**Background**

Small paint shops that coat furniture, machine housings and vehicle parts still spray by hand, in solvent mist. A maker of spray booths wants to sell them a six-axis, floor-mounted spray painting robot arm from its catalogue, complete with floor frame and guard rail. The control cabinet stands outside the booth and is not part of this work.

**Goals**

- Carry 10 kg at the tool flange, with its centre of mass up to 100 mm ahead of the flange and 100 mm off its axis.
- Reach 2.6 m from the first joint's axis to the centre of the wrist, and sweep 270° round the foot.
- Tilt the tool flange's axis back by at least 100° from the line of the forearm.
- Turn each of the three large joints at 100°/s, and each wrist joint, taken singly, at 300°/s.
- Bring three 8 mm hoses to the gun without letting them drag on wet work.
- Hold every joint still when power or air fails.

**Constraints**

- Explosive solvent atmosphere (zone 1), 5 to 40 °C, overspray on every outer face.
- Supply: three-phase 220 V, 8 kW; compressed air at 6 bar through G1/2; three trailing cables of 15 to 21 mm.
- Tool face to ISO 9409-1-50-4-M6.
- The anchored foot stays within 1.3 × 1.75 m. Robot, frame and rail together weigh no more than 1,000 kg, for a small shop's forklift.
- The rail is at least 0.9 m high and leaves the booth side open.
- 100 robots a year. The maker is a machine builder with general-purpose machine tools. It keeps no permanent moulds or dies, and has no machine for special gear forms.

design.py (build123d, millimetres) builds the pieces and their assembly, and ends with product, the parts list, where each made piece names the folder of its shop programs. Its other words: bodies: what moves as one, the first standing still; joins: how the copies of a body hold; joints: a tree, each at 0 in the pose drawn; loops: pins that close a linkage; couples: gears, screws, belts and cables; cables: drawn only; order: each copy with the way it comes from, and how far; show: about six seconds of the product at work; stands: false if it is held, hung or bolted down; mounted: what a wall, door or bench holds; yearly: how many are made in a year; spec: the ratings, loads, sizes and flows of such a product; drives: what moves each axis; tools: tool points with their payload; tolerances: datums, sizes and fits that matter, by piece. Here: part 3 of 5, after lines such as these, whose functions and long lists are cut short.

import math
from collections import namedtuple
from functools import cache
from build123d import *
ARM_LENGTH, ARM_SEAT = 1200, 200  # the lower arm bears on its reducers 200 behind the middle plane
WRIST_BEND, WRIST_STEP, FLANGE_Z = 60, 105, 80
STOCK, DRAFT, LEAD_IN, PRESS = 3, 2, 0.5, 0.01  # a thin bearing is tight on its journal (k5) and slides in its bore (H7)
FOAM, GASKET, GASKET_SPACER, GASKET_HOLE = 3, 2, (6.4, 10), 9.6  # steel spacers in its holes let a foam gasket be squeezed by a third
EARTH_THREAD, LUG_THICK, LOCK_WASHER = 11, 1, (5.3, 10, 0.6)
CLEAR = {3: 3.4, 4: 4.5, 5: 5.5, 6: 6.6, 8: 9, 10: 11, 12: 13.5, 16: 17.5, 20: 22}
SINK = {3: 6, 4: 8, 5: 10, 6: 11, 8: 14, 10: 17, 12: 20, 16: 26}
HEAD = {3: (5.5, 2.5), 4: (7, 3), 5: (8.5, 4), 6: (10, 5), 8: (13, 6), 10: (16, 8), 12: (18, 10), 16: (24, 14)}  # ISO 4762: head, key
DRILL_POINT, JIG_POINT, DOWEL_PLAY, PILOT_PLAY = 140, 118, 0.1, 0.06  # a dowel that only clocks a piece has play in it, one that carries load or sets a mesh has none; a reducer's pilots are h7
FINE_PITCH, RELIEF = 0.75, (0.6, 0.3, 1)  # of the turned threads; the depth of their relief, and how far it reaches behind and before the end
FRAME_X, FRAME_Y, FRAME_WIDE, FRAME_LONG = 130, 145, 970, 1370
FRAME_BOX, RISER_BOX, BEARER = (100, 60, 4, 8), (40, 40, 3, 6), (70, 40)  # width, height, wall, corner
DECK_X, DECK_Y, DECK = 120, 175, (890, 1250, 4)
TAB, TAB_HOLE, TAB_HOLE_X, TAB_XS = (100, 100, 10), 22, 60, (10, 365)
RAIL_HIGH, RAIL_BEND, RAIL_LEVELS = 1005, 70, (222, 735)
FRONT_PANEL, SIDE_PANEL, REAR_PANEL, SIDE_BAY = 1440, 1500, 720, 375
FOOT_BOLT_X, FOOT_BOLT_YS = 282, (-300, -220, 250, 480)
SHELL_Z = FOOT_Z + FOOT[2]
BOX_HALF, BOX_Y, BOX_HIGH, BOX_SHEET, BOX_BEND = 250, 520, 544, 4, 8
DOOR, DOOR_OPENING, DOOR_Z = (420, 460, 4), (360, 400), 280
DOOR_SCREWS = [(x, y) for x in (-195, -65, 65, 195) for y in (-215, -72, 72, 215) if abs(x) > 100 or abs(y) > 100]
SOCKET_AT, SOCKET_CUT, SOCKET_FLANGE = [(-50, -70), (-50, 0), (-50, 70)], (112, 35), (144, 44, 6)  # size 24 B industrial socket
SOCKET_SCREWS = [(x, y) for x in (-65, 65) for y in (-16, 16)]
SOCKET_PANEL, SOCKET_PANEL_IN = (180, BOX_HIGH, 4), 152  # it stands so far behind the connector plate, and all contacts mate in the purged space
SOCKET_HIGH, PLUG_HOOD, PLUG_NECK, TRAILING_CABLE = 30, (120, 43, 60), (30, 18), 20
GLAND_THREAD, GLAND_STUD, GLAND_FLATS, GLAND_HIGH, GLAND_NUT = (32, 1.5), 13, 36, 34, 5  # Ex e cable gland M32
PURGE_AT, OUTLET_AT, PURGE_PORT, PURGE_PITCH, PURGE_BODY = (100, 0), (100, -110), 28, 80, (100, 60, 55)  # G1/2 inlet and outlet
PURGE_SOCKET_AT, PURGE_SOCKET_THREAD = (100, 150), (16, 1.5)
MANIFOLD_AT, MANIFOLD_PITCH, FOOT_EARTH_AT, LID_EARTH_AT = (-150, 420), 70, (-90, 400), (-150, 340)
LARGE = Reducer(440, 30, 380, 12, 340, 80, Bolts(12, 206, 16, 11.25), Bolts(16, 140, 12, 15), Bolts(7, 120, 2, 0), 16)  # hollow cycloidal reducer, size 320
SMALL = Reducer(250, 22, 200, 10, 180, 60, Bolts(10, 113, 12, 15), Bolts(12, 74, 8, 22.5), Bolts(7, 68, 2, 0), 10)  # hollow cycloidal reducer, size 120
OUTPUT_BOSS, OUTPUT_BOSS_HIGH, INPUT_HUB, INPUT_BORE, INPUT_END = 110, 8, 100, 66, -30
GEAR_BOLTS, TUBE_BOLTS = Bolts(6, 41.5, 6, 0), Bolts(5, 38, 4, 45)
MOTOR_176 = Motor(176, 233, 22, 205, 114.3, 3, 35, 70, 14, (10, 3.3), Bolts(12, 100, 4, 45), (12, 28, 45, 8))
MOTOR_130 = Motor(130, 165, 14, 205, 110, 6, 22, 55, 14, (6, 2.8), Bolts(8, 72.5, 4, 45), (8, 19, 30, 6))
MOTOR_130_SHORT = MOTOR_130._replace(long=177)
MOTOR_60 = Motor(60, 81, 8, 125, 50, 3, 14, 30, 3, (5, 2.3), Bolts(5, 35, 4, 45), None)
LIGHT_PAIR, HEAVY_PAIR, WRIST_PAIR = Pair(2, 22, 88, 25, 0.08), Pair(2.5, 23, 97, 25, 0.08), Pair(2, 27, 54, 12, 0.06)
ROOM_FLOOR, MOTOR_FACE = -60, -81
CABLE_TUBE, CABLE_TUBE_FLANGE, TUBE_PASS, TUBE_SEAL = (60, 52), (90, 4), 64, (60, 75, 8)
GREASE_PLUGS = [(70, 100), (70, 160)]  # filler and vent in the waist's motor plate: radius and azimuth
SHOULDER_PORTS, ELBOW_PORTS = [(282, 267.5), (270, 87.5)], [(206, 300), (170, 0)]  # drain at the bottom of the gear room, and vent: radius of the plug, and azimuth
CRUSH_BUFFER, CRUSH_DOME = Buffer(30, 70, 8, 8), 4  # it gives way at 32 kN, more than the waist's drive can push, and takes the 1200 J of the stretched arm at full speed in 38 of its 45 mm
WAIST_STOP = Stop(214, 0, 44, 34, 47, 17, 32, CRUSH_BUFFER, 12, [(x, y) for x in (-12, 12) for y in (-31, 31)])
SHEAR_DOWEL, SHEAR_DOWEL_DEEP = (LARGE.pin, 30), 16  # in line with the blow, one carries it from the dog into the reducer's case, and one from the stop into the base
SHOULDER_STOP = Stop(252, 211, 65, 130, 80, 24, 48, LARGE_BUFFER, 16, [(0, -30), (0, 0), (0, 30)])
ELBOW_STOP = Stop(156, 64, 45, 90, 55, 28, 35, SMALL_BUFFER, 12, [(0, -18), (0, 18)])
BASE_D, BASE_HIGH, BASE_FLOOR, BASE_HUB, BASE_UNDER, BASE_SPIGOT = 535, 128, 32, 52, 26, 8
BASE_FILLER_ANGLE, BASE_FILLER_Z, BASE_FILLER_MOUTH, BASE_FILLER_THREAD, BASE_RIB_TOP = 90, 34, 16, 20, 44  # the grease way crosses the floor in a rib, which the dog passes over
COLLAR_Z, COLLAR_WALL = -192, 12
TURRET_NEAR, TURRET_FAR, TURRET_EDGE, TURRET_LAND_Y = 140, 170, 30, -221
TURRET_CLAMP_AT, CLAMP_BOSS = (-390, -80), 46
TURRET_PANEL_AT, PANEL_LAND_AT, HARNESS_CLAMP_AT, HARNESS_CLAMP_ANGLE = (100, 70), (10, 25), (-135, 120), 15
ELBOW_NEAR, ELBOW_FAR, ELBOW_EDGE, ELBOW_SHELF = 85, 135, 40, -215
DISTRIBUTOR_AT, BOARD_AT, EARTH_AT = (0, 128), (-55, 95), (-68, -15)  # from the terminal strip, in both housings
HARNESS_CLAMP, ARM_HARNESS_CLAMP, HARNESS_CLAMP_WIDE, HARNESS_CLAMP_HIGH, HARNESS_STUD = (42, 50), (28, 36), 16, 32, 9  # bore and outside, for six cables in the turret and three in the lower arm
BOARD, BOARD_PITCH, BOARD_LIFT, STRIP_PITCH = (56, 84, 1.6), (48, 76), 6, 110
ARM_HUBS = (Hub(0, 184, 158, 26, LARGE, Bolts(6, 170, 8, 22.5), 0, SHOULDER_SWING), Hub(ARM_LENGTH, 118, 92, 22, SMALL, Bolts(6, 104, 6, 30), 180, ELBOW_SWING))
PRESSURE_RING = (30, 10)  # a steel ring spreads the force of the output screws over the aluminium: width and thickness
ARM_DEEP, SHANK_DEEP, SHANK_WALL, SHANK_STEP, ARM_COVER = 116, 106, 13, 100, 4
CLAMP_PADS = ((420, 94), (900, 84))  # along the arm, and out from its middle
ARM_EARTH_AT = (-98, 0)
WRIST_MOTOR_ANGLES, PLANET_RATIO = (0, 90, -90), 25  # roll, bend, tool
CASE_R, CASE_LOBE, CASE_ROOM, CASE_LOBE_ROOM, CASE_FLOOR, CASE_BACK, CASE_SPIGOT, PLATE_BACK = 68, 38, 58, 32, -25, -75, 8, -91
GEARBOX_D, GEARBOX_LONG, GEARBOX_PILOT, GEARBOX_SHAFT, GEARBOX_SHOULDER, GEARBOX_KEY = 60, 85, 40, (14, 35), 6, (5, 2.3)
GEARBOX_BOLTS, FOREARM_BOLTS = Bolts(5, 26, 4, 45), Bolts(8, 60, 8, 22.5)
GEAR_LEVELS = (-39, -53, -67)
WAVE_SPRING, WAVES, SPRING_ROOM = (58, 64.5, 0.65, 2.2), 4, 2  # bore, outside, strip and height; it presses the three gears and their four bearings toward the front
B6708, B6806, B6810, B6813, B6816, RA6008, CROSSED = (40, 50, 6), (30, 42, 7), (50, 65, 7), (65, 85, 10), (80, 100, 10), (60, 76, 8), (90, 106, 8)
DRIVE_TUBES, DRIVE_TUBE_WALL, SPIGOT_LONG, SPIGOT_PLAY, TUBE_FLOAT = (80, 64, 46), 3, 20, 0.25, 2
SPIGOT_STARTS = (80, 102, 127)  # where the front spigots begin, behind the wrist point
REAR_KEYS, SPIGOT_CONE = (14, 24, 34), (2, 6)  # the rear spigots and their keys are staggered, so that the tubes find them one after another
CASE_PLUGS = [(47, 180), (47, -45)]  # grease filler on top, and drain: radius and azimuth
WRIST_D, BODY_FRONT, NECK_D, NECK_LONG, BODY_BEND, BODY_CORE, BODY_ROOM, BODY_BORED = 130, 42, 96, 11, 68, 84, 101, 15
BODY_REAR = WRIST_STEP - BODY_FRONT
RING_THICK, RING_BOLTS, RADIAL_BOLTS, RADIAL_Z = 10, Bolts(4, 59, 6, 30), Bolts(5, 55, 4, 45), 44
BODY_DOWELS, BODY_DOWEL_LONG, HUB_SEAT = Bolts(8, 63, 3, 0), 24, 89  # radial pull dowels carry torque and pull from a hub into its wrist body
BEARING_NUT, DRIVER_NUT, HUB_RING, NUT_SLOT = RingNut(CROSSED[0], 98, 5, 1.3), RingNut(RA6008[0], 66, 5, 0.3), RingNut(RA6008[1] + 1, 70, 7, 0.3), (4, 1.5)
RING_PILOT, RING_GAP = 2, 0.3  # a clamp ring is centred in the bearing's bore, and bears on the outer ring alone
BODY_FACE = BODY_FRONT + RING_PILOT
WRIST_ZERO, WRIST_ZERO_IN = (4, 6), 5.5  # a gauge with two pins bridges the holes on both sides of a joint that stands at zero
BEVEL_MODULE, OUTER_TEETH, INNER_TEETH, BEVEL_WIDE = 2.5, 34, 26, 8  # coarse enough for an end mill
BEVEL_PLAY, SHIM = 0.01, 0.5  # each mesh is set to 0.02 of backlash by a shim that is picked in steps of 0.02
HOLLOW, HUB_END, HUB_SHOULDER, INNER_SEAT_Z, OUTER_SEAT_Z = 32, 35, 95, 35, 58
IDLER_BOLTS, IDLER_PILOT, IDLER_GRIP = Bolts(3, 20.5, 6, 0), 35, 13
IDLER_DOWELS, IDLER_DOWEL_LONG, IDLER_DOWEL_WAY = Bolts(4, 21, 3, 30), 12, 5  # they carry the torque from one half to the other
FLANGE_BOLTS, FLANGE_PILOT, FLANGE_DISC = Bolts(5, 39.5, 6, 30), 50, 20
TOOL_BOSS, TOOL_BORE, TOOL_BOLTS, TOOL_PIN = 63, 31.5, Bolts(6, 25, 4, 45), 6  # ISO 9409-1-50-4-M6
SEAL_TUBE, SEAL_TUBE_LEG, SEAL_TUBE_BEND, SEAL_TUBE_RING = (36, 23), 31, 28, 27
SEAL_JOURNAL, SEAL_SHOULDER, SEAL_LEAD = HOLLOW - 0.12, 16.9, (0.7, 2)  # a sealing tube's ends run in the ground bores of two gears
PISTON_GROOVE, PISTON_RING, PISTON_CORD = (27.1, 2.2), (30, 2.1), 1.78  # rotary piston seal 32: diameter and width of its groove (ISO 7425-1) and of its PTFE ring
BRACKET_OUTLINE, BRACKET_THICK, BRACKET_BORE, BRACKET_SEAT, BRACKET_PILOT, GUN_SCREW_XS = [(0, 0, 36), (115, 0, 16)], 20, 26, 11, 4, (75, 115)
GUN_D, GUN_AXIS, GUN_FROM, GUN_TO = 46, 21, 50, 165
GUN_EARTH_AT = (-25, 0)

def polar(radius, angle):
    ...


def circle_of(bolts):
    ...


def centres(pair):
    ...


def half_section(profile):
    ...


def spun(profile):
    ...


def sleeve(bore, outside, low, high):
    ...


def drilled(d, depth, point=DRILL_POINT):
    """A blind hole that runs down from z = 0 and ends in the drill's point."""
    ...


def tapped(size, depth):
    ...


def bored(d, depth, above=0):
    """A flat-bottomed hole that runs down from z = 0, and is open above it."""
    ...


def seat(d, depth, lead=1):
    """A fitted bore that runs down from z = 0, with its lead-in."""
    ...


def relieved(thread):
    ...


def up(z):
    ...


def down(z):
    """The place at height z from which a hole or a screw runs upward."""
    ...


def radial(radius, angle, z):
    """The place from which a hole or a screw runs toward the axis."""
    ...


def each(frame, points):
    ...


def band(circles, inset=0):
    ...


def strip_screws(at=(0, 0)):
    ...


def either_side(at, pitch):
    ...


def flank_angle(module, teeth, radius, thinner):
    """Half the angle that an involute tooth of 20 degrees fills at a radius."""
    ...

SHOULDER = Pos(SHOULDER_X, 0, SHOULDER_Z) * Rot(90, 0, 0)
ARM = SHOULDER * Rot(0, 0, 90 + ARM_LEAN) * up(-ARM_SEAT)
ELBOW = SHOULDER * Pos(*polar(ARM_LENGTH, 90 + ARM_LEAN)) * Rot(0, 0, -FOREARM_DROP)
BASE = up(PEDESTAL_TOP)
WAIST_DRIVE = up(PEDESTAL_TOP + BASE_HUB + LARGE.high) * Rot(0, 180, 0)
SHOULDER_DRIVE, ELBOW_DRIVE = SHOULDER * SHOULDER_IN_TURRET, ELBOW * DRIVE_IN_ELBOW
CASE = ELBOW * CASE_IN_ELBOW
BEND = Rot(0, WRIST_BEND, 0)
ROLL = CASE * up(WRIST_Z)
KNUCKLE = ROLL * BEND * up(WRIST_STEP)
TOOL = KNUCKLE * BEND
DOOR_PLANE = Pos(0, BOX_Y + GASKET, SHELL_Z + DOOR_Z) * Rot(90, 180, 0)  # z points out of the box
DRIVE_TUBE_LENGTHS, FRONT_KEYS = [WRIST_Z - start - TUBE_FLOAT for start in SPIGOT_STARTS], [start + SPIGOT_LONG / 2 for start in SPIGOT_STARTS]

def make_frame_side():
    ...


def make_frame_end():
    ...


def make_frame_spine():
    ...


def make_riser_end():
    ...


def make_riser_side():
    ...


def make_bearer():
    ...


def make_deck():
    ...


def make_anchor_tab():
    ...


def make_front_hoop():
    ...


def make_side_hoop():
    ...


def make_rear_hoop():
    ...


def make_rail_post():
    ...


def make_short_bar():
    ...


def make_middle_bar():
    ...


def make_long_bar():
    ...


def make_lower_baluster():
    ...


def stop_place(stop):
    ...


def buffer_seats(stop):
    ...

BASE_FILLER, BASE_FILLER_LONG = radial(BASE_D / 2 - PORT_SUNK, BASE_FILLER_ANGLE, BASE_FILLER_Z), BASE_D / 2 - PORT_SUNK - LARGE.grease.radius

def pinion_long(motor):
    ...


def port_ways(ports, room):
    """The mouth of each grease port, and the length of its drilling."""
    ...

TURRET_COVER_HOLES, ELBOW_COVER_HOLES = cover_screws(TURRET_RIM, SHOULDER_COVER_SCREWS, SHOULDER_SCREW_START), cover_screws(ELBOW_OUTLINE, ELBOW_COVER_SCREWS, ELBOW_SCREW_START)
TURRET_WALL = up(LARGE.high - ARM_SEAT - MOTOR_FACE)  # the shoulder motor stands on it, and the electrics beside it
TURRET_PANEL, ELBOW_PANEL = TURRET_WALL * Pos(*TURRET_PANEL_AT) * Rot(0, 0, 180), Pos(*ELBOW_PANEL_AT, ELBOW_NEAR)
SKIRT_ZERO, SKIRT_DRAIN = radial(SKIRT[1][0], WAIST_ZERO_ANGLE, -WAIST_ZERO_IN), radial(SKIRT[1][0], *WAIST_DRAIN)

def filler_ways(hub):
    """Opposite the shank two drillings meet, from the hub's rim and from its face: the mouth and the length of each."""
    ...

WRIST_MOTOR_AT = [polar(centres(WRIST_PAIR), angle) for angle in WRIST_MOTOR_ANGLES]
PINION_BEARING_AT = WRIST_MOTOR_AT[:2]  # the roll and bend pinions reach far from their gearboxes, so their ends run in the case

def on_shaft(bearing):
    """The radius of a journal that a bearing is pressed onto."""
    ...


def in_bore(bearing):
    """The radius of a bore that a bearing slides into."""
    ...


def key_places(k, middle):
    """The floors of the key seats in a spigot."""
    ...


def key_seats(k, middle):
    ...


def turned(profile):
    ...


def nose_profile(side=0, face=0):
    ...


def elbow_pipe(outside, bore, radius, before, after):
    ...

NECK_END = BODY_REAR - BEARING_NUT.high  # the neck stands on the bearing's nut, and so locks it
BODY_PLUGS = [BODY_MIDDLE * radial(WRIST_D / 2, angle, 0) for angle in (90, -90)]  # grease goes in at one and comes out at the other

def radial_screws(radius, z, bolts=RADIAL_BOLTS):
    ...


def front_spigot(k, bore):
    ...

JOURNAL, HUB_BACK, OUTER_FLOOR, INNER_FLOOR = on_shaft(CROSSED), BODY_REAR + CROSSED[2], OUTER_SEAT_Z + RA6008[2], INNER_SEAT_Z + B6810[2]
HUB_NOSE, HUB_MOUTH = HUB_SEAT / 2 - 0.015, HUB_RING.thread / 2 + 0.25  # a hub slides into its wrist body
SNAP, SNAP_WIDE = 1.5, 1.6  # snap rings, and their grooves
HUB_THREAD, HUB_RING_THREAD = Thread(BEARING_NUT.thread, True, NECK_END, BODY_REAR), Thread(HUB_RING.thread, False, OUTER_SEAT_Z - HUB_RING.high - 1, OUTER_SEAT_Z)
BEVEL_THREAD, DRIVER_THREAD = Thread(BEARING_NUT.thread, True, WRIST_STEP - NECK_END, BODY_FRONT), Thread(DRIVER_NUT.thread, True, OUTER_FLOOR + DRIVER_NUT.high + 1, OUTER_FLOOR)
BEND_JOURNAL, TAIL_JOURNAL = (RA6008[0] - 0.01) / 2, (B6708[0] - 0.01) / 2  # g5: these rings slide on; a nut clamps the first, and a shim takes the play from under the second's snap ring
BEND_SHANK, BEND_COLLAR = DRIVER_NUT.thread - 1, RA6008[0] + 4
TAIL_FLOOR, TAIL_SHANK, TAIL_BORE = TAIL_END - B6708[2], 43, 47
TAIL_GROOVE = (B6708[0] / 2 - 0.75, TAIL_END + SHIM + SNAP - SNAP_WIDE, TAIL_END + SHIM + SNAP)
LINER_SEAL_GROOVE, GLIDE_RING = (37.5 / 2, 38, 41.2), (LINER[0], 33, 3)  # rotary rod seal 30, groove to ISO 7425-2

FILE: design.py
ROLL_HUB_PROFILE = [(HUB_MOUTH, HUB_END, LEAD_IN), (HUB_NOSE, HUB_END, 1), (HUB_NOSE, NECK_END), (HUB_THREAD.d / 2, NECK_END + LEAD_IN), (HUB_THREAD.d / 2, BODY_REAR - RELIEF[2]), (JOURNAL, BODY_REAR), (JOURNAL, HUB_BACK),
                    (HUB_SHOULDER / 2, HUB_BACK), (HUB_SHOULDER / 2, HUB_BACK + 6), (DRIVE_TUBES[0] / 2, HUB_BACK + 6), (DRIVE_TUBES[0] / 2, SPIGOT_STARTS[0]), *front_spigot(0, 67), (33.5, OUTER_FLOOR + 4),
                    (RA6008[1] / 2 - 2, OUTER_FLOOR + 4), (RA6008[1] / 2 - 2, OUTER_FLOOR), (in_bore(RA6008), OUTER_FLOOR), (in_bore(RA6008), OUTER_SEAT_Z),
                    (HUB_RING.thread / 2, OUTER_SEAT_Z - RELIEF[2]), (HUB_RING.thread / 2, HUB_RING_THREAD.mouth), (HUB_MOUTH, HUB_RING_THREAD.mouth - 0.25)]


def make_roll_hub():
    with BuildPart() as hub:
        revolve(half_section(ROLL_HUB_PROFILE), Axis.Z)
        add([relieved(HUB_THREAD), relieved(HUB_RING_THREAD), *key_seats(0, FRONT_KEYS[0])], mode=Mode.SUBTRACT)
        for bolts in (RADIAL_BOLTS, BODY_DOWELS):
            with Locations(*radial_screws(JOURNAL, RADIAL_Z, bolts)):
                add(bored(bolts.size, 8, 1), mode=Mode.SUBTRACT)
    return hub.part


# Straight bevel gears: the cones' apex is the origin, and the body lies toward +z
CONE = math.radians(90 - WRIST_BEND / 2)
ADDENDUM, DEDENDUM = BEVEL_MODULE * 0.9, BEVEL_MODULE * 1.2


def cone_point(teeth, height, toe=False):
    """Radius and z of a point that stands a height over the pitch cone, at the heel or at the toe."""
    reach = BEVEL_MODULE * teeth / 2 / math.sin(CONE)
    share = 1 - BEVEL_WIDE / reach if toe else 1
    return (share * (reach * math.sin(CONE) + height * math.cos(CONE)), share * (reach * math.cos(CONE) - height * math.sin(CONE)))


def gap_flank(teeth, height):
    """A point of a tooth gap's flank at the heel: half the gap's width, and its height over the pitch cone."""
    virtual = teeth / math.cos(CONE)
    pitch = BEVEL_MODULE * virtual / 2
    angle = math.pi / virtual - flank_angle(BEVEL_MODULE, virtual, pitch + height, BEVEL_PLAY)
    return ((pitch + height) * math.sin(angle), (pitch + height) * math.cos(angle) - pitch)


def tooth_gap(teeth):
    def section(share):
        def at(height, side):
            half, rise = gap_flank(teeth, height)
            r, z = cone_point(teeth, rise)
            return Vector(r, side * half, z) * share
        heights = (-DEDENDUM, 0, ADDENDUM + 0.4)
        return Wire([Edge.make_three_point_arc(*(at(h, -1) for h in heights)), Edge.make_line(at(heights[2], -1), at(heights[2], 1)),
                     Edge.make_three_point_arc(*(at(h, 1) for h in heights[::-1])), Edge.make_line(at(heights[0], 1), at(heights[0], -1))])
    return Solid.make_loft([section(0.74), section(1.13)], ruled=True)


def crown(teeth, bore, back=None):
    """The toothed end of a blank, from its bore out to the heel; back is the radius at which the back cone ends."""
    dish, tip = cone_point(teeth, -DEDENDUM - 0.6, toe=True), cone_point(teeth, ADDENDUM)
    mouth = [(bore / 2, dish[1] + SEAL_LEAD[1]), (bore / 2 + SEAL_LEAD[0], dish[1])] if bore == HOLLOW else [(bore / 2, dish[1], 0.3)]
    points = [*mouth, dish, cone_point(teeth, ADDENDUM, toe=True), tip]
    return points + ([(back, tip[1] + (tip[0] - back) * math.tan(CONE))] if back else [])


def bevel_gear(profile, teeth):
    with BuildPart() as gear:
        revolve(half_section(profile), Axis.Z)
        with PolarLocations(0, teeth):
            add(tooth_gap(teeth), mode=Mode.SUBTRACT)
    return gear.part


OUTER_TIP, INNER_TIP = cone_point(OUTER_TEETH, ADDENDUM)[0], cone_point(INNER_TEETH, ADDENDUM)[0]


def inner_head(shoulder):
    """The teeth of a small bevel gear, and the shoulder and journal behind them."""
    collar = B6810[0] / 2 + 2.5
    return [*crown(INNER_TEETH, HOLLOW, 30), (30, 27), (collar, 27), (collar, shoulder), (on_shaft(B6810), shoulder), (on_shaft(B6810), INNER_FLOOR), (B6810[0] / 2 - 0.25, INNER_FLOOR + 1)]


INNER_HEAD, SHANK, MIDDLE, IDLER_SPIGOT = inner_head(INNER_SEAT_Z), B6810[0] / 2 - 0.25, WRIST_STEP / 2, IDLER_PILOT - 0.04
BEND_DRIVER_PROFILE = [*crown(OUTER_TEETH, 2 * in_bore(B6810), 40), (40, 31), (37, 34), (37, 50), (BEND_COLLAR / 2, 50), (BEND_COLLAR / 2, OUTER_SEAT_Z - SHIM), (BEND_JOURNAL, OUTER_SEAT_Z - SHIM), (BEND_JOURNAL, OUTER_FLOOR),
                       (DRIVER_THREAD.d / 2, OUTER_FLOOR + RELIEF[2]), (DRIVER_THREAD.d / 2, DRIVER_THREAD.mouth - LEAD_IN), (BEND_SHANK / 2, DRIVER_THREAD.mouth), (BEND_SHANK / 2, SPIGOT_STARTS[1]), *front_spigot(1, B6708[1]),
                       (in_bore(B6708), TAIL_FLOOR), (TAIL_BORE / 2, TAIL_FLOOR), (TAIL_BORE / 2, INNER_FLOOR + 2), (B6810[1] / 2 - 2, INNER_FLOOR + 2), (B6810[1] / 2 - 2, INNER_FLOOR), (in_bore(B6810), INNER_FLOOR)]
BEND_BEVEL_PROFILE = [*crown(OUTER_TEETH, 2 * in_bore(B6810)), (OUTER_TIP, 31), (HUB_SHOULDER / 2, 31), (HUB_SHOULDER / 2, BODY_FRONT - CROSSED[2]), (JOURNAL, BODY_FRONT - CROSSED[2]), (JOURNAL, BODY_FRONT),
                      (BEVEL_THREAD.d / 2, BODY_FRONT + RELIEF[2]), (BEVEL_THREAD.d / 2, BEVEL_THREAD.mouth - LEAD_IN), (HUB_NOSE, BEVEL_THREAD.mouth), (HUB_NOSE, WRIST_STEP - HUB_END, 1), (in_bore(B6810), WRIST_STEP - HUB_END, LEAD_IN),
                      (in_bore(B6810), WRIST_STEP - INNER_FLOOR), (B6810[1] / 2 - 2, WRIST_STEP - INNER_FLOOR), (B6810[1] / 2 - 2, INNER_FLOOR), (in_bore(B6810), INNER_FLOOR)]
TOOL_DRIVER_PROFILE = [*inner_head(INNER_SEAT_Z - SHIM), (TAIL_SHANK / 2, INNER_FLOOR + 1), (TAIL_SHANK / 2, TAIL_FLOOR - 1), (TAIL_JOURNAL, TAIL_FLOOR - 1), (TAIL_JOURNAL, SPIGOT_STARTS[2] - 1),
                       *front_spigot(2, HOLLOW)[:2], (HOLLOW / 2 + 1.5, SPIGOT_STARTS[2] + SPIGOT_LONG), (HOLLOW / 2, SPIGOT_STARTS[2] + SPIGOT_LONG - 2)]
REAR_IDLER_PROFILE = [*INNER_HEAD, (SHANK, MIDDLE, 0.3), (IDLER_PILOT / 2, MIDDLE, 0.3), (IDLER_PILOT / 2, MIDDLE - 3), (HOLLOW / 2, MIDDLE - 3)]
FRONT_IDLER_PROFILE = [*INNER_HEAD, (SHANK, MIDDLE, 0.3), (IDLER_SPIGOT / 2, MIDDLE), (IDLER_SPIGOT / 2, MIDDLE + 2.5, 0.3), (HOLLOW / 2, MIDDLE + 2.5)]
FLANGE_BEVEL_PROFILE = [*crown(INNER_TEETH, HOLLOW), (INNER_TIP, 28), (HUB_SHOULDER / 2, 28), (HUB_SHOULDER / 2, BODY_FRONT - CROSSED[2]), (JOURNAL, BODY_FRONT - CROSSED[2]), (JOURNAL, BODY_FRONT, LEAD_IN),
                        (FLANGE_PILOT / 2, BODY_FRONT, LEAD_IN), (FLANGE_PILOT / 2, BODY_FRONT - 5), (HOLLOW / 2, BODY_FRONT - 5)]
HALF_OUTER, HALF_INNER = 180 / OUTER_TEETH, 180 / INNER_TEETH  # a driven gear has a tooth where its driver has a gap


def make_bend_driver():
    with BuildPart() as gear:
        add(bevel_gear(BEND_DRIVER_PROFILE, OUTER_TEETH))
        add([relieved(DRIVER_THREAD), *key_seats(1, FRONT_KEYS[1])], mode=Mode.SUBTRACT)
    return gear.part


BEND_BEVEL_HOLES, BEND_BEVEL_DOWELS = ([Rot(0, 0, -HALF_OUTER) * place for place in radial_screws(JOURNAL, WRIST_STEP - RADIAL_Z, bolts)] for bolts in (RADIAL_BOLTS, BODY_DOWELS))
BEND_BEVEL_DEEP = 7.5


def make_bend_bevel():
    with BuildPart() as gear:
        add(bevel_gear(BEND_BEVEL_PROFILE, OUTER_TEETH))
        with Locations(*BEND_BEVEL_HOLES):
            add(tapped(RADIAL_BOLTS.size, BEND_BEVEL_DEEP), mode=Mode.SUBTRACT)
        with Locations(*BEND_BEVEL_DOWELS):
            add(drilled(BODY_DOWELS.size, BEND_BEVEL_DEEP, JIG_POINT), mode=Mode.SUBTRACT)
    return gear.part


def make_tool_driver():
    with BuildPart() as gear:
        add(bevel_gear(TOOL_DRIVER_PROFILE, INNER_TEETH))
        revolve(half_section(sleeve(2 * TAIL_GROOVE[0], B6708[0] + 1, *TAIL_GROOVE[1:])), Axis.Z, mode=Mode.SUBTRACT)
        revolve(half_section(sleeve(HOLLOW - 1, 2 * LINER_SEAL_GROOVE[0], *LINER_SEAL_GROOVE[1:])), Axis.Z, mode=Mode.SUBTRACT)
        add(key_seats(2, FRONT_KEYS[2]), mode=Mode.SUBTRACT)
    return gear.part


REAR_IDLER_BOLTS, REAR_IDLER_DOWELS = (bolts._replace(start=bolts.start - HALF_INNER) for bolts in (IDLER_BOLTS, IDLER_DOWELS))
IDLER_THREAD, IDLER_DOWEL_DEEP = 8, IDLER_DOWEL_LONG / 2 + 1


def make_rear_idler():
    with BuildPart() as gear:
        add(bevel_gear(REAR_IDLER_PROFILE, INNER_TEETH))
        with Locations(*each(up(MIDDLE), circle_of(REAR_IDLER_BOLTS))):
            add(tapped(IDLER_BOLTS.size, IDLER_THREAD), mode=Mode.SUBTRACT)
        with Locations(*each(up(MIDDLE), circle_of(REAR_IDLER_DOWELS))):
            add(drilled(IDLER_DOWELS.size, IDLER_DOWEL_DEEP), mode=Mode.SUBTRACT)
    return gear.part

def make_front_idler():
    with BuildPart() as gear:
        add(bevel_gear(FRONT_IDLER_PROFILE, INNER_TEETH))
        with Locations(*each(down(MIDDLE - IDLER_GRIP), circle_of(IDLER_BOLTS))):
            add([bored(CLEAR[3], IDLER_GRIP), bored(SINK[3], 0, 25)], mode=Mode.SUBTRACT)
        with Locations(*each(down(MIDDLE - IDLER_DOWEL_DEEP), circle_of(IDLER_DOWELS))):
            add([bored(IDLER_DOWELS.size, IDLER_DOWEL_DEEP), bored(IDLER_DOWEL_WAY, 0, 30)], mode=Mode.SUBTRACT)
    return gear.part


FLANGE_BEVEL_BOLTS, FLANGE_THREAD = FLANGE_BOLTS._replace(start=FLANGE_BOLTS.start - HALF_INNER), 9


def make_flange_bevel():
    with BuildPart() as gear:
        add(bevel_gear(FLANGE_BEVEL_PROFILE, INNER_TEETH))
        with Locations(*each(up(BODY_FRONT), circle_of(FLANGE_BEVEL_BOLTS))):
            add(tapped(FLANGE_BOLTS.size, FLANGE_THREAD), mode=Mode.SUBTRACT)
    return gear.part


FLANGE_HIGH, FLANGE_SEAT, TOOL_THREAD, TOOL_PIN_DEEP = FLANGE_Z - BODY_FRONT, 12.5, 11, 9
FLANGE_PROFILE = [(TOOL_BORE / 2, -4, LEAD_IN), (FLANGE_PILOT / 2 - 0.02, -4, LEAD_IN), (FLANGE_PILOT / 2 - 0.02, 0), (NECK_D / 2, 0, 1), (NECK_D / 2, FLANGE_DISC, 2), (TOOL_BOSS / 2, FLANGE_DISC),
                  (TOOL_BOSS / 2, FLANGE_HIGH, 1), (TOOL_BORE / 2, FLANGE_HIGH, LEAD_IN)]
FLANGE_ZERO = radial(NECK_D / 2, 180, RING_THICK + WRIST_ZERO[0])


def make_tool_flange():
    with BuildPart() as flange:
        revolve(half_section(FLANGE_PROFILE), Axis.Z)
        with Locations(*each(up(FLANGE_DISC), circle_of(FLANGE_BOLTS))):
            CounterBoreHole(CLEAR[5] / 2, SINK[5] / 2, FLANGE_DISC - FLANGE_SEAT)
        with Locations(*each(up(FLANGE_HIGH), circle_of(TOOL_BOLTS))):
            add(tapped(TOOL_BOLTS.size, TOOL_THREAD), mode=Mode.SUBTRACT)
        add([Pos(TOOL_BOLTS.radius, 0, FLANGE_HIGH) * drilled(TOOL_PIN, TOOL_PIN_DEEP), FLANGE_ZERO * drilled(*WRIST_ZERO)], mode=Mode.SUBTRACT)
    return flange.part


SEAL_TUBE_ENDS = (down(0), BEND)
SEAL_TUBE_RINGS = [end * up(SEAL_TUBE_RING) for end in SEAL_TUBE_ENDS]


def make_sealing_tube():
    """Its two journals cross, so it can neither turn nor slide in the gears that run on it."""
    journal, beyond = SEAL_JOURNAL / 2, SEAL_TUBE[0] / 2 + 1
    with BuildPart() as tube:
        add(elbow_pipe(*SEAL_TUBE, SEAL_TUBE_BEND, SEAL_TUBE_LEG, SEAL_TUBE_LEG))
        with Locations(*SEAL_TUBE_ENDS):
            add(spun([(journal, SEAL_SHOULDER), (beyond, SEAL_SHOULDER), (beyond, SEAL_TUBE_LEG), (journal - LEAD_IN, SEAL_TUBE_LEG), (journal, SEAL_TUBE_LEG - LEAD_IN)]), mode=Mode.SUBTRACT)
            add(up(SEAL_TUBE_LEG) * seat(SEAL_TUBE[1], 2, 1.5), mode=Mode.SUBTRACT)
        with Locations(*SEAL_TUBE_RINGS):
            add(spun(sleeve(PISTON_GROOVE[0], SEAL_TUBE[0], -PISTON_GROOVE[1] / 2, PISTON_GROOVE[1] / 2)), mode=Mode.SUBTRACT)
    return tube.part


def make_gun_bracket():
    with BuildPart() as bracket:
        extrude(band(BRACKET_OUTLINE), BRACKET_THICK, dir=(0, 0, 1))
        revolve(half_section([(0, 0), (TOOL_BORE / 2 - 0.02, 0), (TOOL_BORE / 2 - 0.02, -BRACKET_PILOT, LEAD_IN), (0, -BRACKET_PILOT)]), Axis.Z)
        add(up(BRACKET_THICK) * seat(BRACKET_BORE, 30), mode=Mode.SUBTRACT)
        with Locations(*each(up(BRACKET_THICK), circle_of(TOOL_BOLTS)), *each(down(0), [(x, 0) for x in GUN_SCREW_XS])):
            CounterBoreHole(CLEAR[6] / 2, SINK[6] / 2, BRACKET_THICK - BRACKET_SEAT)
        with Locations((TOOL_BOLTS.radius, 0)):
            Hole((TOOL_PIN + DOWEL_PLAY) / 2)
        add(Pos(*GUN_EARTH_AT, BRACKET_THICK) * tapped(5, EARTH_THREAD), mode=Mode.SUBTRACT)
    return bracket.part


# ================================================================ bought parts
@cache
def make_screw(size, length):
    head, key = HEAD[size]
    with BuildPart() as screw:
        revolve(half_section([(0, -length), (size / 2, -length, min(0.12 * size, 0.6)), (size / 2, 0), (head / 2, 0), (head / 2, size, size / 10), (0, size)]), Axis.Z)
        with BuildSketch(Plane.XY.offset(size)):
            RegularPolygon(key / 2, 6, major_radius=False)
        extrude(amount=-0.55 * size, mode=Mode.SUBTRACT)
    return screw.part


@cache
def make_set_screw(size, length):
    with BuildPart() as screw:
        revolve(half_section([(0, -length), (size / 2, -length, 0.12 * size), (size / 2, 0), (0, 0)]), Axis.Z)
        with BuildSketch():
            RegularPolygon(size / 4, 6, major_radius=False)
        extrude(amount=-size / 2, mode=Mode.SUBTRACT)
    return screw.part


def sunk_head(size):
    """The cone of an ISO 10642 head whose top lies on z = 0."""
    return [(size / 2, -0.62 * size), (1.12 * size, 0)]


def make_sunk_screw(size, length):
    with BuildPart() as screw:
        revolve(half_section([(0, -length), (size / 2, -length, 0.6), *sunk_head(size), (0, 0)]), Axis.Z)
        with BuildSketch():
            RegularPolygon(round(0.65 * size) / 2, 6, major_radius=False)
        extrude(amount=-0.37 * size, mode=Mode.SUBTRACT)
    return screw.part


def make_end_washer(motor):
    size, _, d, thick = motor.end
    return turned([(CLEAR[size] / 2, -thick), (d / 2, -thick), (d / 2, 0, 1), sunk_head(size)[1], (CLEAR[size] / 2, CLEAR[size] / 2 - sunk_head(size)[1][0])])


def make_foot_bolt():
    with BuildPart() as bolt:
        revolve(half_section([(0, -60), (10, -60, 0.6), (10, 0), (0, 0)]), Axis.Z)
        with BuildSketch():
            RegularPolygon(15, 6, major_radius=False)
        extrude(amount=12.5)
    return bolt.part


@cache
def make_ring(bore, outside, high):
    return turned(sleeve(bore, outside, 0, high))


@cache
def make_pin(d, length):
    return turned([(0, 0), (d / 2, 0, d / 10), (d / 2, length, d / 10), (0, length)])


@cache
def make_o_ring(bore, cord):
    with BuildPart() as ring:
        Torus((bore + cord) / 2, cord / 2)
    return ring.part


def make_pull_dowel():
    with BuildPart() as dowel:
        add(down(0) * make_pin(BODY_DOWELS.size + PRESS, BODY_DOWEL_LONG))
        add(tapped(5, 8), mode=Mode.SUBTRACT)
    return dowel.part


def make_piston_seal():
    """The groove's floor squeezes the energiser by 18%."""
    bore, wide = PISTON_RING
    with BuildPart() as seal:
        revolve(half_section(sleeve(bore, HOLLOW, -wide / 2, wide / 2)), Axis.Z)
        Torus((bore - PISTON_CORD) / 2 + 0.05, PISTON_CORD / 2)
    return seal.part


def make_wave_spring():
    bore, outside, strip, high = WAVE_SPRING
    rise = lambda angle: (high - strip) * (1 + math.cos(math.radians(WAVES * angle))) / 2
    edges = [Edge.make_spline([(*polar(d / 2, angle), rise(angle)) for angle in range(0, 360, 5)], periodic=True) for d in (bore, outside)]
    with BuildPart() as spring:
        add(Solid.extrude(Face.make_surface_from_curves(*edges), (0, 0, strip)))
    return spring.part


@cache
def make_snap_ring(bore, outside):
    with BuildPart() as ring:
        revolve(half_section(sleeve(bore, outside, 0, SNAP)), Axis.Z, 345)
    return ring.part


@cache
def make_lip_seal(bore, outside, high):
    r, rim = bore / 2, outside / 2
    wall = (rim - r) / 4
    return turned([(r, 0), (rim, 0), (rim, high), (rim - wall, high), (rim - wall, wall), (r + wall, wall), (r + wall, high * 0.8), (r, high * 0.8)])


@cache
def make_bearing_ring(size, outer):
    bore, outside, high = size
    middle, gap, ball = (bore + outside) / 4, (outside - bore) / 16, high / 4
    if outer:
        return turned([(middle + gap, 0), (outside / 2, 0, 0.3), (outside / 2, high, 0.3), (middle + gap, high), (middle + gap, high / 2 + ball), (middle + 2 * gap, high / 2 + ball), (middle + 2 * gap, high / 2 - ball), (middle + gap, high / 2 - ball)])
    ridge, ball = middle + 2 * gap - 0.03, ball - 0.03
    return turned([(bore / 2, 0, 0.3), (middle - gap, 0), (middle - gap, high / 2 - ball), (ridge, high / 2 - ball), (ridge, high / 2 + ball), (middle - gap, high / 2 + ball), (middle - gap, high), (bore / 2, high, 0.3)])


def reducer_race(reducer, play):
    """Where the output runs in its case, over the main bearing."""
    r = reducer.output / 2 + play
    return [(r, 14 - play), (r, 24 - play), (r + 5, 24 - play), (r + 5, 44 + play), (r, 44 + play)]


def make_reducer_case(reducer):
    pilot, top, hub = (reducer.pilot - PILOT_PLAY) / 2, reducer.high - 7, INPUT_HUB / 2 + 0.05
    with BuildPart() as case:
        revolve(half_section([(hub, 0), (pilot - 8, 0), (pilot - 8, -reducer.spigot), (pilot, -reducer.spigot, 1), (pilot, 0), (reducer.flange / 2, 0, 1), (reducer.flange / 2, reducer.thick, 2), (pilot, reducer.thick),
                              (pilot, top, 2), (reducer.output / 2 + 0.05, top), *reducer_race(reducer, 0.05)[::-1], (hub + 4, 13.95), (hub + 4, 7.95), (hub, 7.95)]), Axis.Z)
        with Locations(*circle_of(reducer.case_bolts)):
            Hole(CLEAR[reducer.case_bolts.size] / 2)
        add(Pos(reducer.case_bolts.radius, 0, reducer.thick) * drilled(reducer.pin, SHEAR_DOWEL_DEEP), mode=Mode.SUBTRACT)
    return case.part


def make_reducer_output(reducer):
    top, bore, pilot = reducer.high + OUTPUT_BOSS_HIGH, CABLE_TUBE[0] / 2 + 0.1, (OUTPUT_BOSS - PILOT_PLAY / 2) / 2
    with BuildPart() as output:
        revolve(half_section([(bore, 14), *reducer_race(reducer, 0), (reducer.output / 2, reducer.high, 1), (pilot, reducer.high), (pilot, top, 1), (bore, top, 1)]), Axis.Z)
        with Locations(*each(up(reducer.high), circle_of(reducer.output_bolts))):
            add(bored(reducer.output_bolts.size, 28), mode=Mode.SUBTRACT)
        with Locations(*each(up(top), circle_of(TUBE_BOLTS))):
            add(bored(TUBE_BOLTS.size, 12), mode=Mode.SUBTRACT)
        with Locations(*each(up(reducer.high), circle_of(reducer.grease))):
            add(bored(reducer.grease.size, reducer.high), mode=Mode.SUBTRACT)
    return output.part


def make_reducer_input():
    hub = INPUT_HUB / 2
    with BuildPart() as shaft:
        revolve(half_section([(INPUT_BORE / 2, INPUT_END), (hub, INPUT_END, LEAD_IN), (hub, 8), (hub + 4, 8), (hub + 4, 13.9), (INPUT_BORE / 2, 13.9)]), Axis.Z)
        with Locations(*each(down(INPUT_END), circle_of(GEAR_BOLTS))):
            add(bored(GEAR_BOLTS.size, 14), mode=Mode.SUBTRACT)
    return shaft.part


def rotor_profile(motor, play):
    """Shaft, magnets, brake disc and encoder disc."""
    shaft, core, long = motor.shaft / 2 + 3 + play, motor.square * 0.29 + play, motor.long
    discs = ((0.14, 0.58, core), (0.72, 0.75, core), (0.9, 0.92, core * 0.7))
    return [p for a, b, r in discs for p in ((shaft, -a * long + play), (r, -a * long + play), (r, -b * long - play), (shaft, -b * long - play))] + [(shaft, -0.95 * long - play), (0, -0.95 * long - play)]


def plug_places(motor):
    """The middles of the keyed power and brake plug, and of the encoder plug."""
    return [Pos(0, motor.square * 0.58, -0.5 * motor.long), Pos(0, motor.square * 0.42, -0.91 * motor.long)]


def make_motor_stator(motor):
    side, body, flute = motor.square, 0.82 * motor.long, HEAD[motor.bolts.size][0] + 6
    with BuildPart() as stator:
        with BuildSketch():
            Rectangle(side, side)
            Circle(motor.corner / 2, mode=Mode.INTERSECT)
        extrude(amount=-body)
        with BuildSketch(Plane.XY.offset(-motor.flange)):
            with PolarLocations(motor.bolts.radius + flute / 2 * math.sqrt(2), motor.bolts.count, motor.bolts.start):
                RectangleRounded(2 * flute, 2 * flute, flute / 2, rotation=45)
        extrude(amount=-body, mode=Mode.SUBTRACT)
        with Locations(*circle_of(motor.bolts)):
            Hole(CLEAR[motor.bolts.size] / 2)
        revolve(half_section([(0, -motor.long), (side * 0.34, -motor.long, side / 30), (side * 0.36, -body), (0, -body)]), Axis.Z)
        revolve(half_section([(0, 0), (motor.pilot / 2, 0), (motor.pilot / 2, motor.spigot, LEAD_IN), (0, motor.spigot)]), Axis.Z)
        with Locations(*plug_places(motor)):
            Box(side * 0.2, side * 0.22, side * 0.18)
        revolve(half_section([(0, 9), (motor.shaft / 2 + 3.05, 9), *rotor_profile(motor, 0.05)]), Axis.Z, mode=Mode.SUBTRACT)
    return stator.part


def make_motor_rotor(motor):
    with BuildPart() as rotor:
        revolve(half_section([(0, motor.reach), (motor.shaft / 2, motor.reach, LEAD_IN), (motor.shaft / 2, motor.shoulder), (motor.shaft / 2 + 3, motor.shoulder), *rotor_profile(motor, 0)]), Axis.Z)
        with Locations((0, 0, motor.shoulder + 3)):
            Box(motor.shaft / 2 + motor.key[1] - 0.3, motor.key[0], motor.reach - motor.shoulder - 6, align=(Align.MIN, Align.CENTER, Align.MIN))
        if motor.end:
            add(up(motor.reach) * tapped(*motor.end[:2]), mode=Mode.SUBTRACT)
    return rotor.part


def make_gearbox_case():
    r, back = GEARBOX_D / 2, -GEARBOX_LONG
    with BuildPart() as case:
        with BuildSketch(Plane.XY.offset(back)):
            RectangleRounded(GEARBOX_D, GEARBOX_D, 4)
        extrude(amount=25)
        revolve(half_section([(0, back + 25), (r - 0.1, back + 25), (r - 0.1, 0), (GEARBOX_PILOT / 2, 0), (GEARBOX_PILOT / 2, 3, LEAD_IN), (0, 3)]), Axis.Z)
        revolve(half_section([(0, 3), (8.55, 3), (8.55, -19.95), (22.05, -19.95), (22.05, -45.05), (15.05, -45.05), (15.05, -52.05), (12.05, -52.05), (12.05, back + 4), (MOTOR_60.pilot / 2, back + 4), (MOTOR_60.pilot / 2, back), (0, back)]), Axis.Z, mode=Mode.SUBTRACT)
        with Locations(*circle_of(GEARBOX_BOLTS), *each(down(back), circle_of(MOTOR_60.bolts))):
            add(bored(5, 11), mode=Mode.SUBTRACT)
    return case.part


def make_gearbox_output():
    d, reach = GEARBOX_SHAFT
    with BuildPart() as output:
        revolve(half_section([(0, reach), (d / 2, reach, LEAD_IN), (d / 2, GEARBOX_SHOULDER), (8.5, GEARBOX_SHOULDER), (8.5, -20), (22, -20), (22, -45), (0, -45)]), Axis.Z)
        with Locations((0, 0, GEARBOX_SHOULDER + 2)):
            Box(d / 2 + GEARBOX_KEY[1] - 0.3, GEARBOX_KEY[0], 25, align=(Align.MIN, Align.CENTER, Align.MIN))
    return output.part


def make_gearbox_input():
    bore, floor = MOTOR_60.shaft / 2, MOTOR_60.reach - GEARBOX_LONG + 1
    with BuildPart() as hub:
        revolve(half_section([(0, -45.1), (15, -45.1), (15, -52), (12, -52), (12, 5 - GEARBOX_LONG), (bore, 5 - GEARBOX_LONG, LEAD_IN), (bore, floor), (0, floor)]), Axis.Z)
        with Locations((0, 0, floor)):
            Box(bore + MOTOR_60.key[1], MOTOR_60.key[0], MOTOR_60.reach, align=(Align.MIN, Align.CENTER, Align.MAX), mode=Mode.SUBTRACT)
    return hub.part


def make_buffer(buffer):
    return turned([(0, -buffer.reach), (buffer.stud / 2, -buffer.reach, 0.6), (buffer.stud / 2, 0), (buffer.d / 2, 0), (buffer.d / 2, buffer.long, 2), (0, buffer.long)])


def make_crush_buffer():
    d, long, size, reach = CRUSH_BUFFER
    with BuildPart() as buffer:
        with BuildSketch(Plane.XZ):
            with BuildLine():
                Polyline((d / 2, long - CRUSH_DOME), (d / 2, 0), (size / 2, 0), (size / 2, 0.6 - reach), (size / 2 - 0.6, -reach), (0, -reach), (0, long))
                TangentArc((0, long), (d / 2, long - CRUSH_DOME), tangent=(1, 0))
            make_face()
        revolve(axis=Axis.Z)
    return buffer.part


def make_harness_clamp(bore, outside):
    """Stands on its stud; the cables run along x."""
    with BuildPart() as clamp:
        revolve(half_section([(0, -HARNESS_STUD), (3, -HARNESS_STUD, 0.6), (3, 0), (7, 0), (7, HARNESS_CLAMP_HIGH - bore / 2 - 1), (0, HARNESS_CLAMP_HIGH - bore / 2 - 1)]), Axis.Z)
        add(radial(0, 0, HARNESS_CLAMP_HIGH) * spun(sleeve(bore, outside, -HARNESS_CLAMP_WIDE / 2, HARNESS_CLAMP_WIDE / 2)))
    return clamp.part


def make_purge_socket():
    shank = PURGE_SOCKET_THREAD[0] / 2
    return turned([(0, -10), (shank, -10, 0.6), (shank, 0), (10, 0), (10, 5), (7, 5), (7, 16), (5, 16), (5, 7), (0, 7)])


def make_harness_socket():
    with BuildPart() as socket:
        with BuildSketch():
            RectangleRounded(*SOCKET_FLANGE[:2], 4)
            with Locations(*SOCKET_SCREWS):
                Circle(CLEAR[4] / 2, mode=Mode.SUBTRACT)
        extrude(amount=SOCKET_FLANGE[2])
        with Locations((0, -12, -14)):
            Box(90, 4, 45, align=(Align.CENTER, Align.CENTER, Align.MAX))  # the cables are tied to this tongue
        with BuildSketch(Plane.XY.offset(-14)):
            RectangleRounded(SOCKET_CUT[0] - 2, SOCKET_CUT[1] - 2, 3)
        extrude(amount=SOCKET_HIGH + 14)
        with BuildSketch(Plane.XY.offset(SOCKET_HIGH)):
            RectangleRounded(SOCKET_CUT[0] - 8, SOCKET_CUT[1] - 8, 2)
        extrude(amount=-16, mode=Mode.SUBTRACT)
    return socket.part


def make_harness_plug():
    with BuildPart() as hood:
        with BuildSketch():
            RectangleRounded(*PLUG_HOOD[:2], 6)
        extrude(amount=PLUG_HOOD[2])
        with BuildSketch():
            RectangleRounded(SOCKET_CUT[0] - 8, SOCKET_CUT[1] - 8, 2)
        extrude(amount=-15)
        add(up(PLUG_HOOD[2]) * bored(PLUG_NECK[0], 0, PLUG_NECK[1]))
    return hood.part


def hexagon(flats, bore, high):
    with BuildPart() as nut:
        with BuildSketch():
            RegularPolygon(flats / 2, 6, major_radius=False)
            Circle(bore / 2, mode=Mode.SUBTRACT)
        extrude(amount=high)
    return nut.part


def make_cable_gland():
    bore, shank, cap = TRAILING_CABLE / 2, GLAND_THREAD[0] / 2, GLAND_FLATS / 2 - 0.5
    with BuildPart() as gland:
        revolve(half_section([(bore, -GLAND_STUD), (shank, -GLAND_STUD, 0.6), (shank, 0), (cap, 0), (cap, GLAND_HIGH, 5), (bore, GLAND_HIGH)]), Axis.Z)
        add([hexagon(GLAND_FLATS, TRAILING_CABLE, 6), up(12) * hexagon(GLAND_FLATS, TRAILING_CABLE, 14)])
    return gland.part


def make_gland_nut():
    return hexagon(GLAND_FLATS, GLAND_THREAD[0], GLAND_NUT)


def make_purge_unit():
    with BuildPart() as unit:
        Box(*PURGE_BODY, align=(Align.CENTER, Align.CENTER, Align.MAX))
        with Locations((-25, 55, -28), (25, 55, -28)):
            Cylinder(18, 50, rotation=(90, 0, 0))
        revolve(half_section(sleeve(21, PURGE_PORT, 0, 24)), Axis.Z)
        with Locations(*either_side((0, 0), PURGE_PITCH)):
            add(bored(5, 12), mode=Mode.SUBTRACT)
    return unit.part


def make_purge_outlet():
    with BuildPart() as outlet:
        Box(*PURGE_BODY, align=(Align.CENTER, Align.CENTER, Align.MAX))
        revolve(half_section(sleeve(0, PURGE_PORT, 0, 24)), Axis.Z)
        Hole(21 / 2)
        with Locations(*either_side((0, 0), PURGE_PITCH)):
            add(bored(5, 12), mode=Mode.SUBTRACT)
    return outlet.part


LUG_END = (15, 0, 2.5)


def make_earth_lug():
    with BuildPart() as lug:
        with BuildSketch():
            Circle(5)
            Rectangle(LUG_END[0], 5, align=(Align.MIN, Align.CENTER))
            Circle(5.3 / 2, mode=Mode.SUBTRACT)
        extrude(amount=LUG_THICK)
        with Locations(LUG_END):
            Box(8, 5, 5, align=(Align.MAX, Align.CENTER, Align.CENTER))
    return lug.part


HOSE_PORTS = (-18, 0, 18)


def make_hose_manifold():
    with BuildPart() as block:
        Box(MANIFOLD_PITCH + 16, 30, 6, align=(Align.CENTER, Align.CENTER, Align.MIN))
        Box(56, 30, 30, align=(Align.CENTER, Align.CENTER, Align.MIN))
        with Locations(*[(x, 0, 36) for x in HOSE_PORTS]):
            Cylinder(6.5, 12)
        with Locations(*[(x, 21, 17) for x in HOSE_PORTS]):
            Cylinder(6.5, 12, rotation=(90, 0, 0))
        with Locations(*either_side((0, 0), MANIFOLD_PITCH)):
            Hole(CLEAR[4] / 2)
    return block.part


def make_terminal_strip(count):
    with BuildPart() as strip:
        Box(24, STRIP_PITCH + 12, 4, align=(Align.CENTER, Align.CENTER, Align.MIN))
        with GridLocations(0, 96 / count, 1, count):
            Box(36, 96 / count - 0.6, 34, align=(Align.CENTER, Align.CENTER, Align.MIN))
        Box(30, 94, 30, align=(Align.CENTER, Align.CENTER, Align.MIN))
        with Locations((22, 0)), GridLocations(0, 16, 1, 6):
            Box(16, 8, 4, align=(Align.CENTER, Align.CENTER, Align.MIN))  # the cables are tied to this comb
        with Locations(*strip_screws()):
            Hole(CLEAR[5] / 2)
    return strip.part


DISTRIBUTOR_PORTS = (-36, -18, 0, 18, 36)


def make_encoder_distributor():
    with BuildPart() as box:
        Box(24, STRIP_PITCH + 12, 4, align=(Align.CENTER, Align.CENTER, Align.MIN))
        Box(24, 94, 28, align=(Align.CENTER, Align.CENTER, Align.MIN))
        with Locations(*[(15, y, 18) for y in DISTRIBUTOR_PORTS], (-15, DISTRIBUTOR_PORTS[-1], 18)):
            Cylinder(7, 6, rotation=(0, 90, 0))
        with Locations(*strip_screws()):
            Hole(CLEAR[5] / 2)
    return box.part


def make_wrist_sleeve():
    """Loose on its wrist body; the hem is tied round the clamp ring."""
    with BuildPart() as cloth:
        add(elbow_pipe(WRIST_D + 4, WRIST_D + 2, BODY_BEND, BODY_REAR - NECK_LONG, BODY_FACE + 1))
        revolve(BEND * up(BODY_FRONT) * half_section(sleeve(WRIST_D, WRIST_D + 4, RING_PILOT + 1, RING_THICK - 1)), Axis.Z.located(BEND))
    return cloth.part


def make_nose_sleeve():
    outside = [(WRIST_D / 2, RING_PILOT - 1), *nose_profile()[2:4]]
    return turned(outside + [(r + 1, z) for r, z in outside[::-1]])


GUN_PORTS = [(GUN_FROM - 12, y, GUN_AXIS + z) for y, z in (polar(15, angle) for angle in (10, 50, 170))]


def make_spray_gun():
    along = Pos(0, 0, GUN_AXIS) * Rot(0, 90, 0)
    with BuildPart() as gun:
        add(along * spun([(0, GUN_FROM - 16), (10, GUN_FROM - 16, 2), (10, GUN_FROM), (GUN_D / 2, GUN_FROM, 4), (GUN_D / 2, GUN_TO, 4), (0, GUN_TO)]))
        split(bisect_by=Plane.XY)
        with Locations(*GUN_PORTS):
            Cylinder(4.5, 14, rotation=(0, 90, 0), align=(Align.CENTER, Align.CENTER, Align.MIN))
        with Locations(*each(down(0), [(x, 0) for x in GUN_SCREW_XS])):
            add(bored(6, 12), mode=Mode.SUBTRACT)
    return gun.part


def make_air_cap():
    with BuildPart() as cap:
        revolve(half_section([(0, 0), (15, 0), (15, 14), (18, 14), (18, 32, 2), (12, 32), (12, 40), (3, 44), (0, 44)]), Axis.Z)
        with Locations((0, -10, 46), (0, 10, 46)):
            Box(9, 6, 16)
    return cap.part


# ================================================================ where the copies stand
FRAME, DECK_AT = Pos(FRAME_X, FRAME_Y, FRAME_BOX[1] / 2), Pos(DECK_X, DECK_Y, FRAME_BOX[1] + RISER_BOX[1] / 2)
TABS = [Pos(x, FRAME_Y + side * FRAME_LONG / 2) * Rot(0, 0, side * 90) for side in (-1, 1) for x in TAB_XS] + [Pos(FRAME_X + side * FRAME_WIDE / 2, FRAME_Y) * Rot(0, 0, 90 - side * 90) for side in (-1, 1)]
FRONT, SIDE, REAR = Pos(-540, -722) * Rot(0, 0, -23.5), Pos(-570, -694) * Rot(0, 0, 94), Pos(-650, 830) * Rot(0, 0, 9.5)
BALUSTERS = [FRONT * Pos(FRONT_PANEL * k / 6, 0) for k in (1, 2, 4, 5)] + [SIDE * Pos(SIDE_BAY * k, 0) for k in (2, 3)] + [REAR * Pos(REAR_PANEL / 2, 0)]
DRIVES = (WAIST_DRIVE, SHOULDER_DRIVE, ELBOW_DRIVE)
PAIRS, MOTORS, REDUCERS = (LIGHT_PAIR, HEAVY_PAIR, LIGHT_PAIR), (MOTOR_130, MOTOR_176, MOTOR_130_SHORT), (LARGE, LARGE, SMALL)
MOTOR_SEATS = [drive * Pos(centres(pair), 0, MOTOR_FACE) * Rot(0, 0, turn) for drive, pair, turn in zip(DRIVES, PAIRS, (180, 0, -90))]
ROTORS = [drive * Pos(centres(pair), 0, MOTOR_FACE) * Rot(0, 0, 180 + 180 / pair.pinion) for drive, pair in zip(DRIVES, PAIRS)]
PINIONS = [rotor * up(motor.shoulder) for rotor, motor in zip(ROTORS, MOTORS)]
OUTPUTS = (WAIST_DRIVE * Rot(0, 0, -BASE_FILLER_ANGLE), ARM * down(LARGE.high), ARM * Pos(ARM_LENGTH, 0) * down(SMALL.high))
TUBE_SEATS = [output * up(reducer.high + OUTPUT_BOSS_HIGH) for output, reducer in zip(OUTPUTS, REDUCERS)]
HUB_FACES = [ARM * Pos(hub.x, 0) * down(-ARM_DEEP) for hub in ARM_HUBS]
END_WASHERS = [pinion * up(pinion_long(motor) + motor.end[3]) for pinion, motor in zip(PINIONS, MOTORS)]
HUB_FLOORS = [ARM * Pos(hub.x, 0) * Rot(0, 0, hub.shank) * down(-hub.floor) for hub in ARM_HUBS]
STOPS = (WAIST_STOP, ELBOW_STOP, SHOULDER_STOP)
STOP_SEATS = [frame * stop_place(stop) * level for frame, stop, level in zip((BASE, ELBOW, SHOULDER), STOPS, (up(BASE_FLOOR), down(COLLAR_Z), down(COLLAR_Z)))]
BUFFERS = [block * place for block, stop in zip(STOP_SEATS, STOPS) for place in buffer_seats(stop)]
GEARBOXES = each(CASE * up(PLATE_BACK), WRIST_MOTOR_AT)
WRIST_MOTORS = [box * up(-GEARBOX_LONG) * Rot(0, 0, turn) for box, turn in zip(GEARBOXES, (180, 90, 90))]
WRIST_SHAFTS = [box * Rot(0, 0, angle + 180 + (180 / WRIST_PAIR.pinion if angle == 0 else 0)) for box, angle in zip(GEARBOXES, WRIST_MOTOR_ANGLES)]
ROLL_BACK, BENT = ROLL * down(0), ROLL * BEND  # the drivers' frame, and the bend axis's
RING_SEATS = [ROLL * up(-BODY_REAR), BENT * up(BODY_FRONT), TOOL * up(BODY_FRONT)]
SMALL_BEARINGS = [CASE * up(GEAR_LEVELS[1]), CASE * up(CASE_BACK - B6810[2]), ROLL_BACK * up(INNER_SEAT_Z), BENT * up(INNER_SEAT_Z), KNUCKLE * down(-INNER_SEAT_Z)]
DRIVE_KEYS = [frame * place for frame, middles in ((CASE, REAR_KEYS), (ROLL_BACK, FRONT_KEYS)) for k, middle in enumerate(middles) for place in key_places(k, middle)]
PORTS = [frame * mouth for frame, ports in ((SHOULDER, SHOULDER_PORTS), (ELBOW, ELBOW_PORTS)) for mouth, _ in port_ways(ports, 0)] + [BASE * BASE_FILLER * up(-2)]
PLUGS = (each(WAIST_DRIVE * down(MOTOR_FACE), [polar(*p) for p in GREASE_PLUGS]) + [ARM * filler_ways(hub)[0][0] for hub in ARM_HUBS] + [WAIST_DRIVE * SKIRT_DRAIN]
         + each(CASE * down(PLATE_BACK), [polar(radius, -angle) for radius, angle in CASE_PLUGS]) + [body * place * up(-1) for body in (ROLL, KNUCKLE) for place in BODY_PLUGS])
BODY_DOWEL_SEATS = [body * place for body in (ROLL, KNUCKLE) for place in radial_screws(BODY_DOWELS.radius, -RADIAL_Z, BODY_DOWELS)]
PINION_BEARINGS = each(CASE * up(CASE_FLOOR), PINION_BEARING_AT)
RIMS = (SHOULDER * up(TURRET_NEAR), ELBOW * up(ELBOW_NEAR))
STRIPS = [SHOULDER * TURRET_PANEL, ELBOW * ELBOW_PANEL]
DISTRIBUTORS, BOARDS = [strip * Pos(*DISTRIBUTOR_AT) for strip in STRIPS], [strip * Pos(*BOARD_AT, BOARD_LIFT) * Rot(0, 0, 180) for strip in STRIPS]
HARNESS_CLAMPS = [SHOULDER * TURRET_WALL * Pos(*HARNESS_CLAMP_AT) * Rot(0, 0, HARNESS_CLAMP_ANGLE)] + [floor * Pos(hub.reducer.output_bolts.radius, 0, PRESSURE_RING[1]) for floor, hub in zip(HUB_FLOORS, ARM_HUBS)]
CLAMPS = [SHOULDER * Pos(*TURRET_CLAMP_AT, COLLAR_Z) * Rot(-90, 0, 0)] + [ARM * Pos(x, out, -ARM_DEEP / 2) * Rot(0, 90, 0) for x, out in CLAMP_PADS]
CLAMP_FEET = [clamp * Rot(-90, 0, 0) for clamp in CLAMPS]
MANIFOLD = Pos(*MANIFOLD_AT, SHELL_Z + BOX_HIGH + BOX_SHEET)

SOCKETS, GLANDS = each(DOOR_PLANE * up(SOCKET_PANEL[2] - SOCKET_PANEL_IN), SOCKET_AT), each(DOOR_PLANE * up(DOOR[2]), SOCKET_AT)
FLANGE, GUN = TOOL * up(FLANGE_Z), TOOL * up(FLANGE_Z + BRACKET_THICK)
EARTHS = [Pos(*FOOT_EARTH_AT, SHELL_Z) * Rot(0, 0, -90), STRIPS[0] * Pos(*EARTH_AT), ARM * Pos(*ARM_EARTH_AT) * down(-ARM_HUBS[0].floor), STRIPS[1] * Pos(*EARTH_AT),
          Pos(*LID_EARTH_AT, SHELL_Z + BOX_HIGH + BOX_SHEET) * Rot(0, 0, 90), GUN * Pos(*GUN_EARTH_AT) * Rot(0, 0, 180)]
GASKET_SPACERS = (each(DOOR_PLANE * up(-GASKET), DOOR_SCREWS) + each(RIMS[0], TURRET_COVER_HOLES) + each(RIMS[1], ELBOW_COVER_HOLES)
                  + [place for hub, face in zip(ARM_HUBS, HUB_FACES) for place in each(face, circle_of(hub.cover_bolts))])


def bars(panel, x):
    return [panel * Pos(x, 0, z) * Rot(0, 90, 0) for z in RAIL_LEVELS]


def copies(shape, places):
    return [place * shape for place in places]


def screws(size, length, frames, points):
    return copies(make_screw(size, length), [place for frame in frames for place in each(frame, points)])


def bolted(bolts, length, *frames):
    return screws(bolts.size, length, frames, circle_of(bolts))


if __name__ == "__main__":
    assembly = Compound(children=[
        *copies(make_frame_side(), [FRAME * Rot(0, 0, turn) * Pos(0, (FRAME_BOX[0] - FRAME_WIDE) / 2) for turn in (-90, 90)]),  # Frame side
        *copies(make_frame_end(), [FRAME * Rot(0, 0, turn) * Pos(0, (FRAME_BOX[0] - FRAME_LONG) / 2) for turn in (0, 180)]),  # Frame end
        FRAME * Pos(FOOT_BOLT_X - FRAME_X, 0) * Rot(0, 0, 90) * make_frame_spine(),  # Frame spine-1
        *copies(make_riser_end(), [DECK_AT * Pos(0, side * (DECK[1] - RISER_BOX[0]) / 2) for side in (-1, 1)]),  # Riser end
        DECK_AT * Pos((DECK[0] - RISER_BOX[0]) / 2, 0) * Rot(0, 0, 90) * make_riser_side(),  # Riser side-1
        *copies(make_bearer(), [DECK_AT * Pos(side * FOOT_BOLT_X - DECK_X, 0) * Rot(0, 0, 90) for side in (-1, 1)]),  # Bearer
        DECK_AT * up(RISER_BOX[1] / 2) * make_deck(),  # Deck-1
        *copies(make_anchor_tab(), TABS),  # Anchor tab
        FRONT * make_front_hoop(),  # Front hoop-1
        SIDE * make_side_hoop(),  # Side hoop-1
        REAR * make_rear_hoop(),  # Rear hoop-1
        *copies(make_rail_post(), [FRONT * Pos(FRONT_PANEL / 2, 0), SIDE * Pos(SIDE_BAY, 0)]),  # Rail post
        *copies(make_middle_bar(), bars(FRONT, 0) + bars(FRONT, FRONT_PANEL / 2) + bars(REAR, 0)),  # Middle bar
        *copies(make_short_bar(), bars(SIDE, 0)),  # Short bar
        *copies(make_long_bar(), bars(SIDE, SIDE_BAY)),  # Long bar
        *copies(make_lower_baluster(), [place * up(RAIL_LEVELS[0]) for place in BALUSTERS]),  # Lower baluster
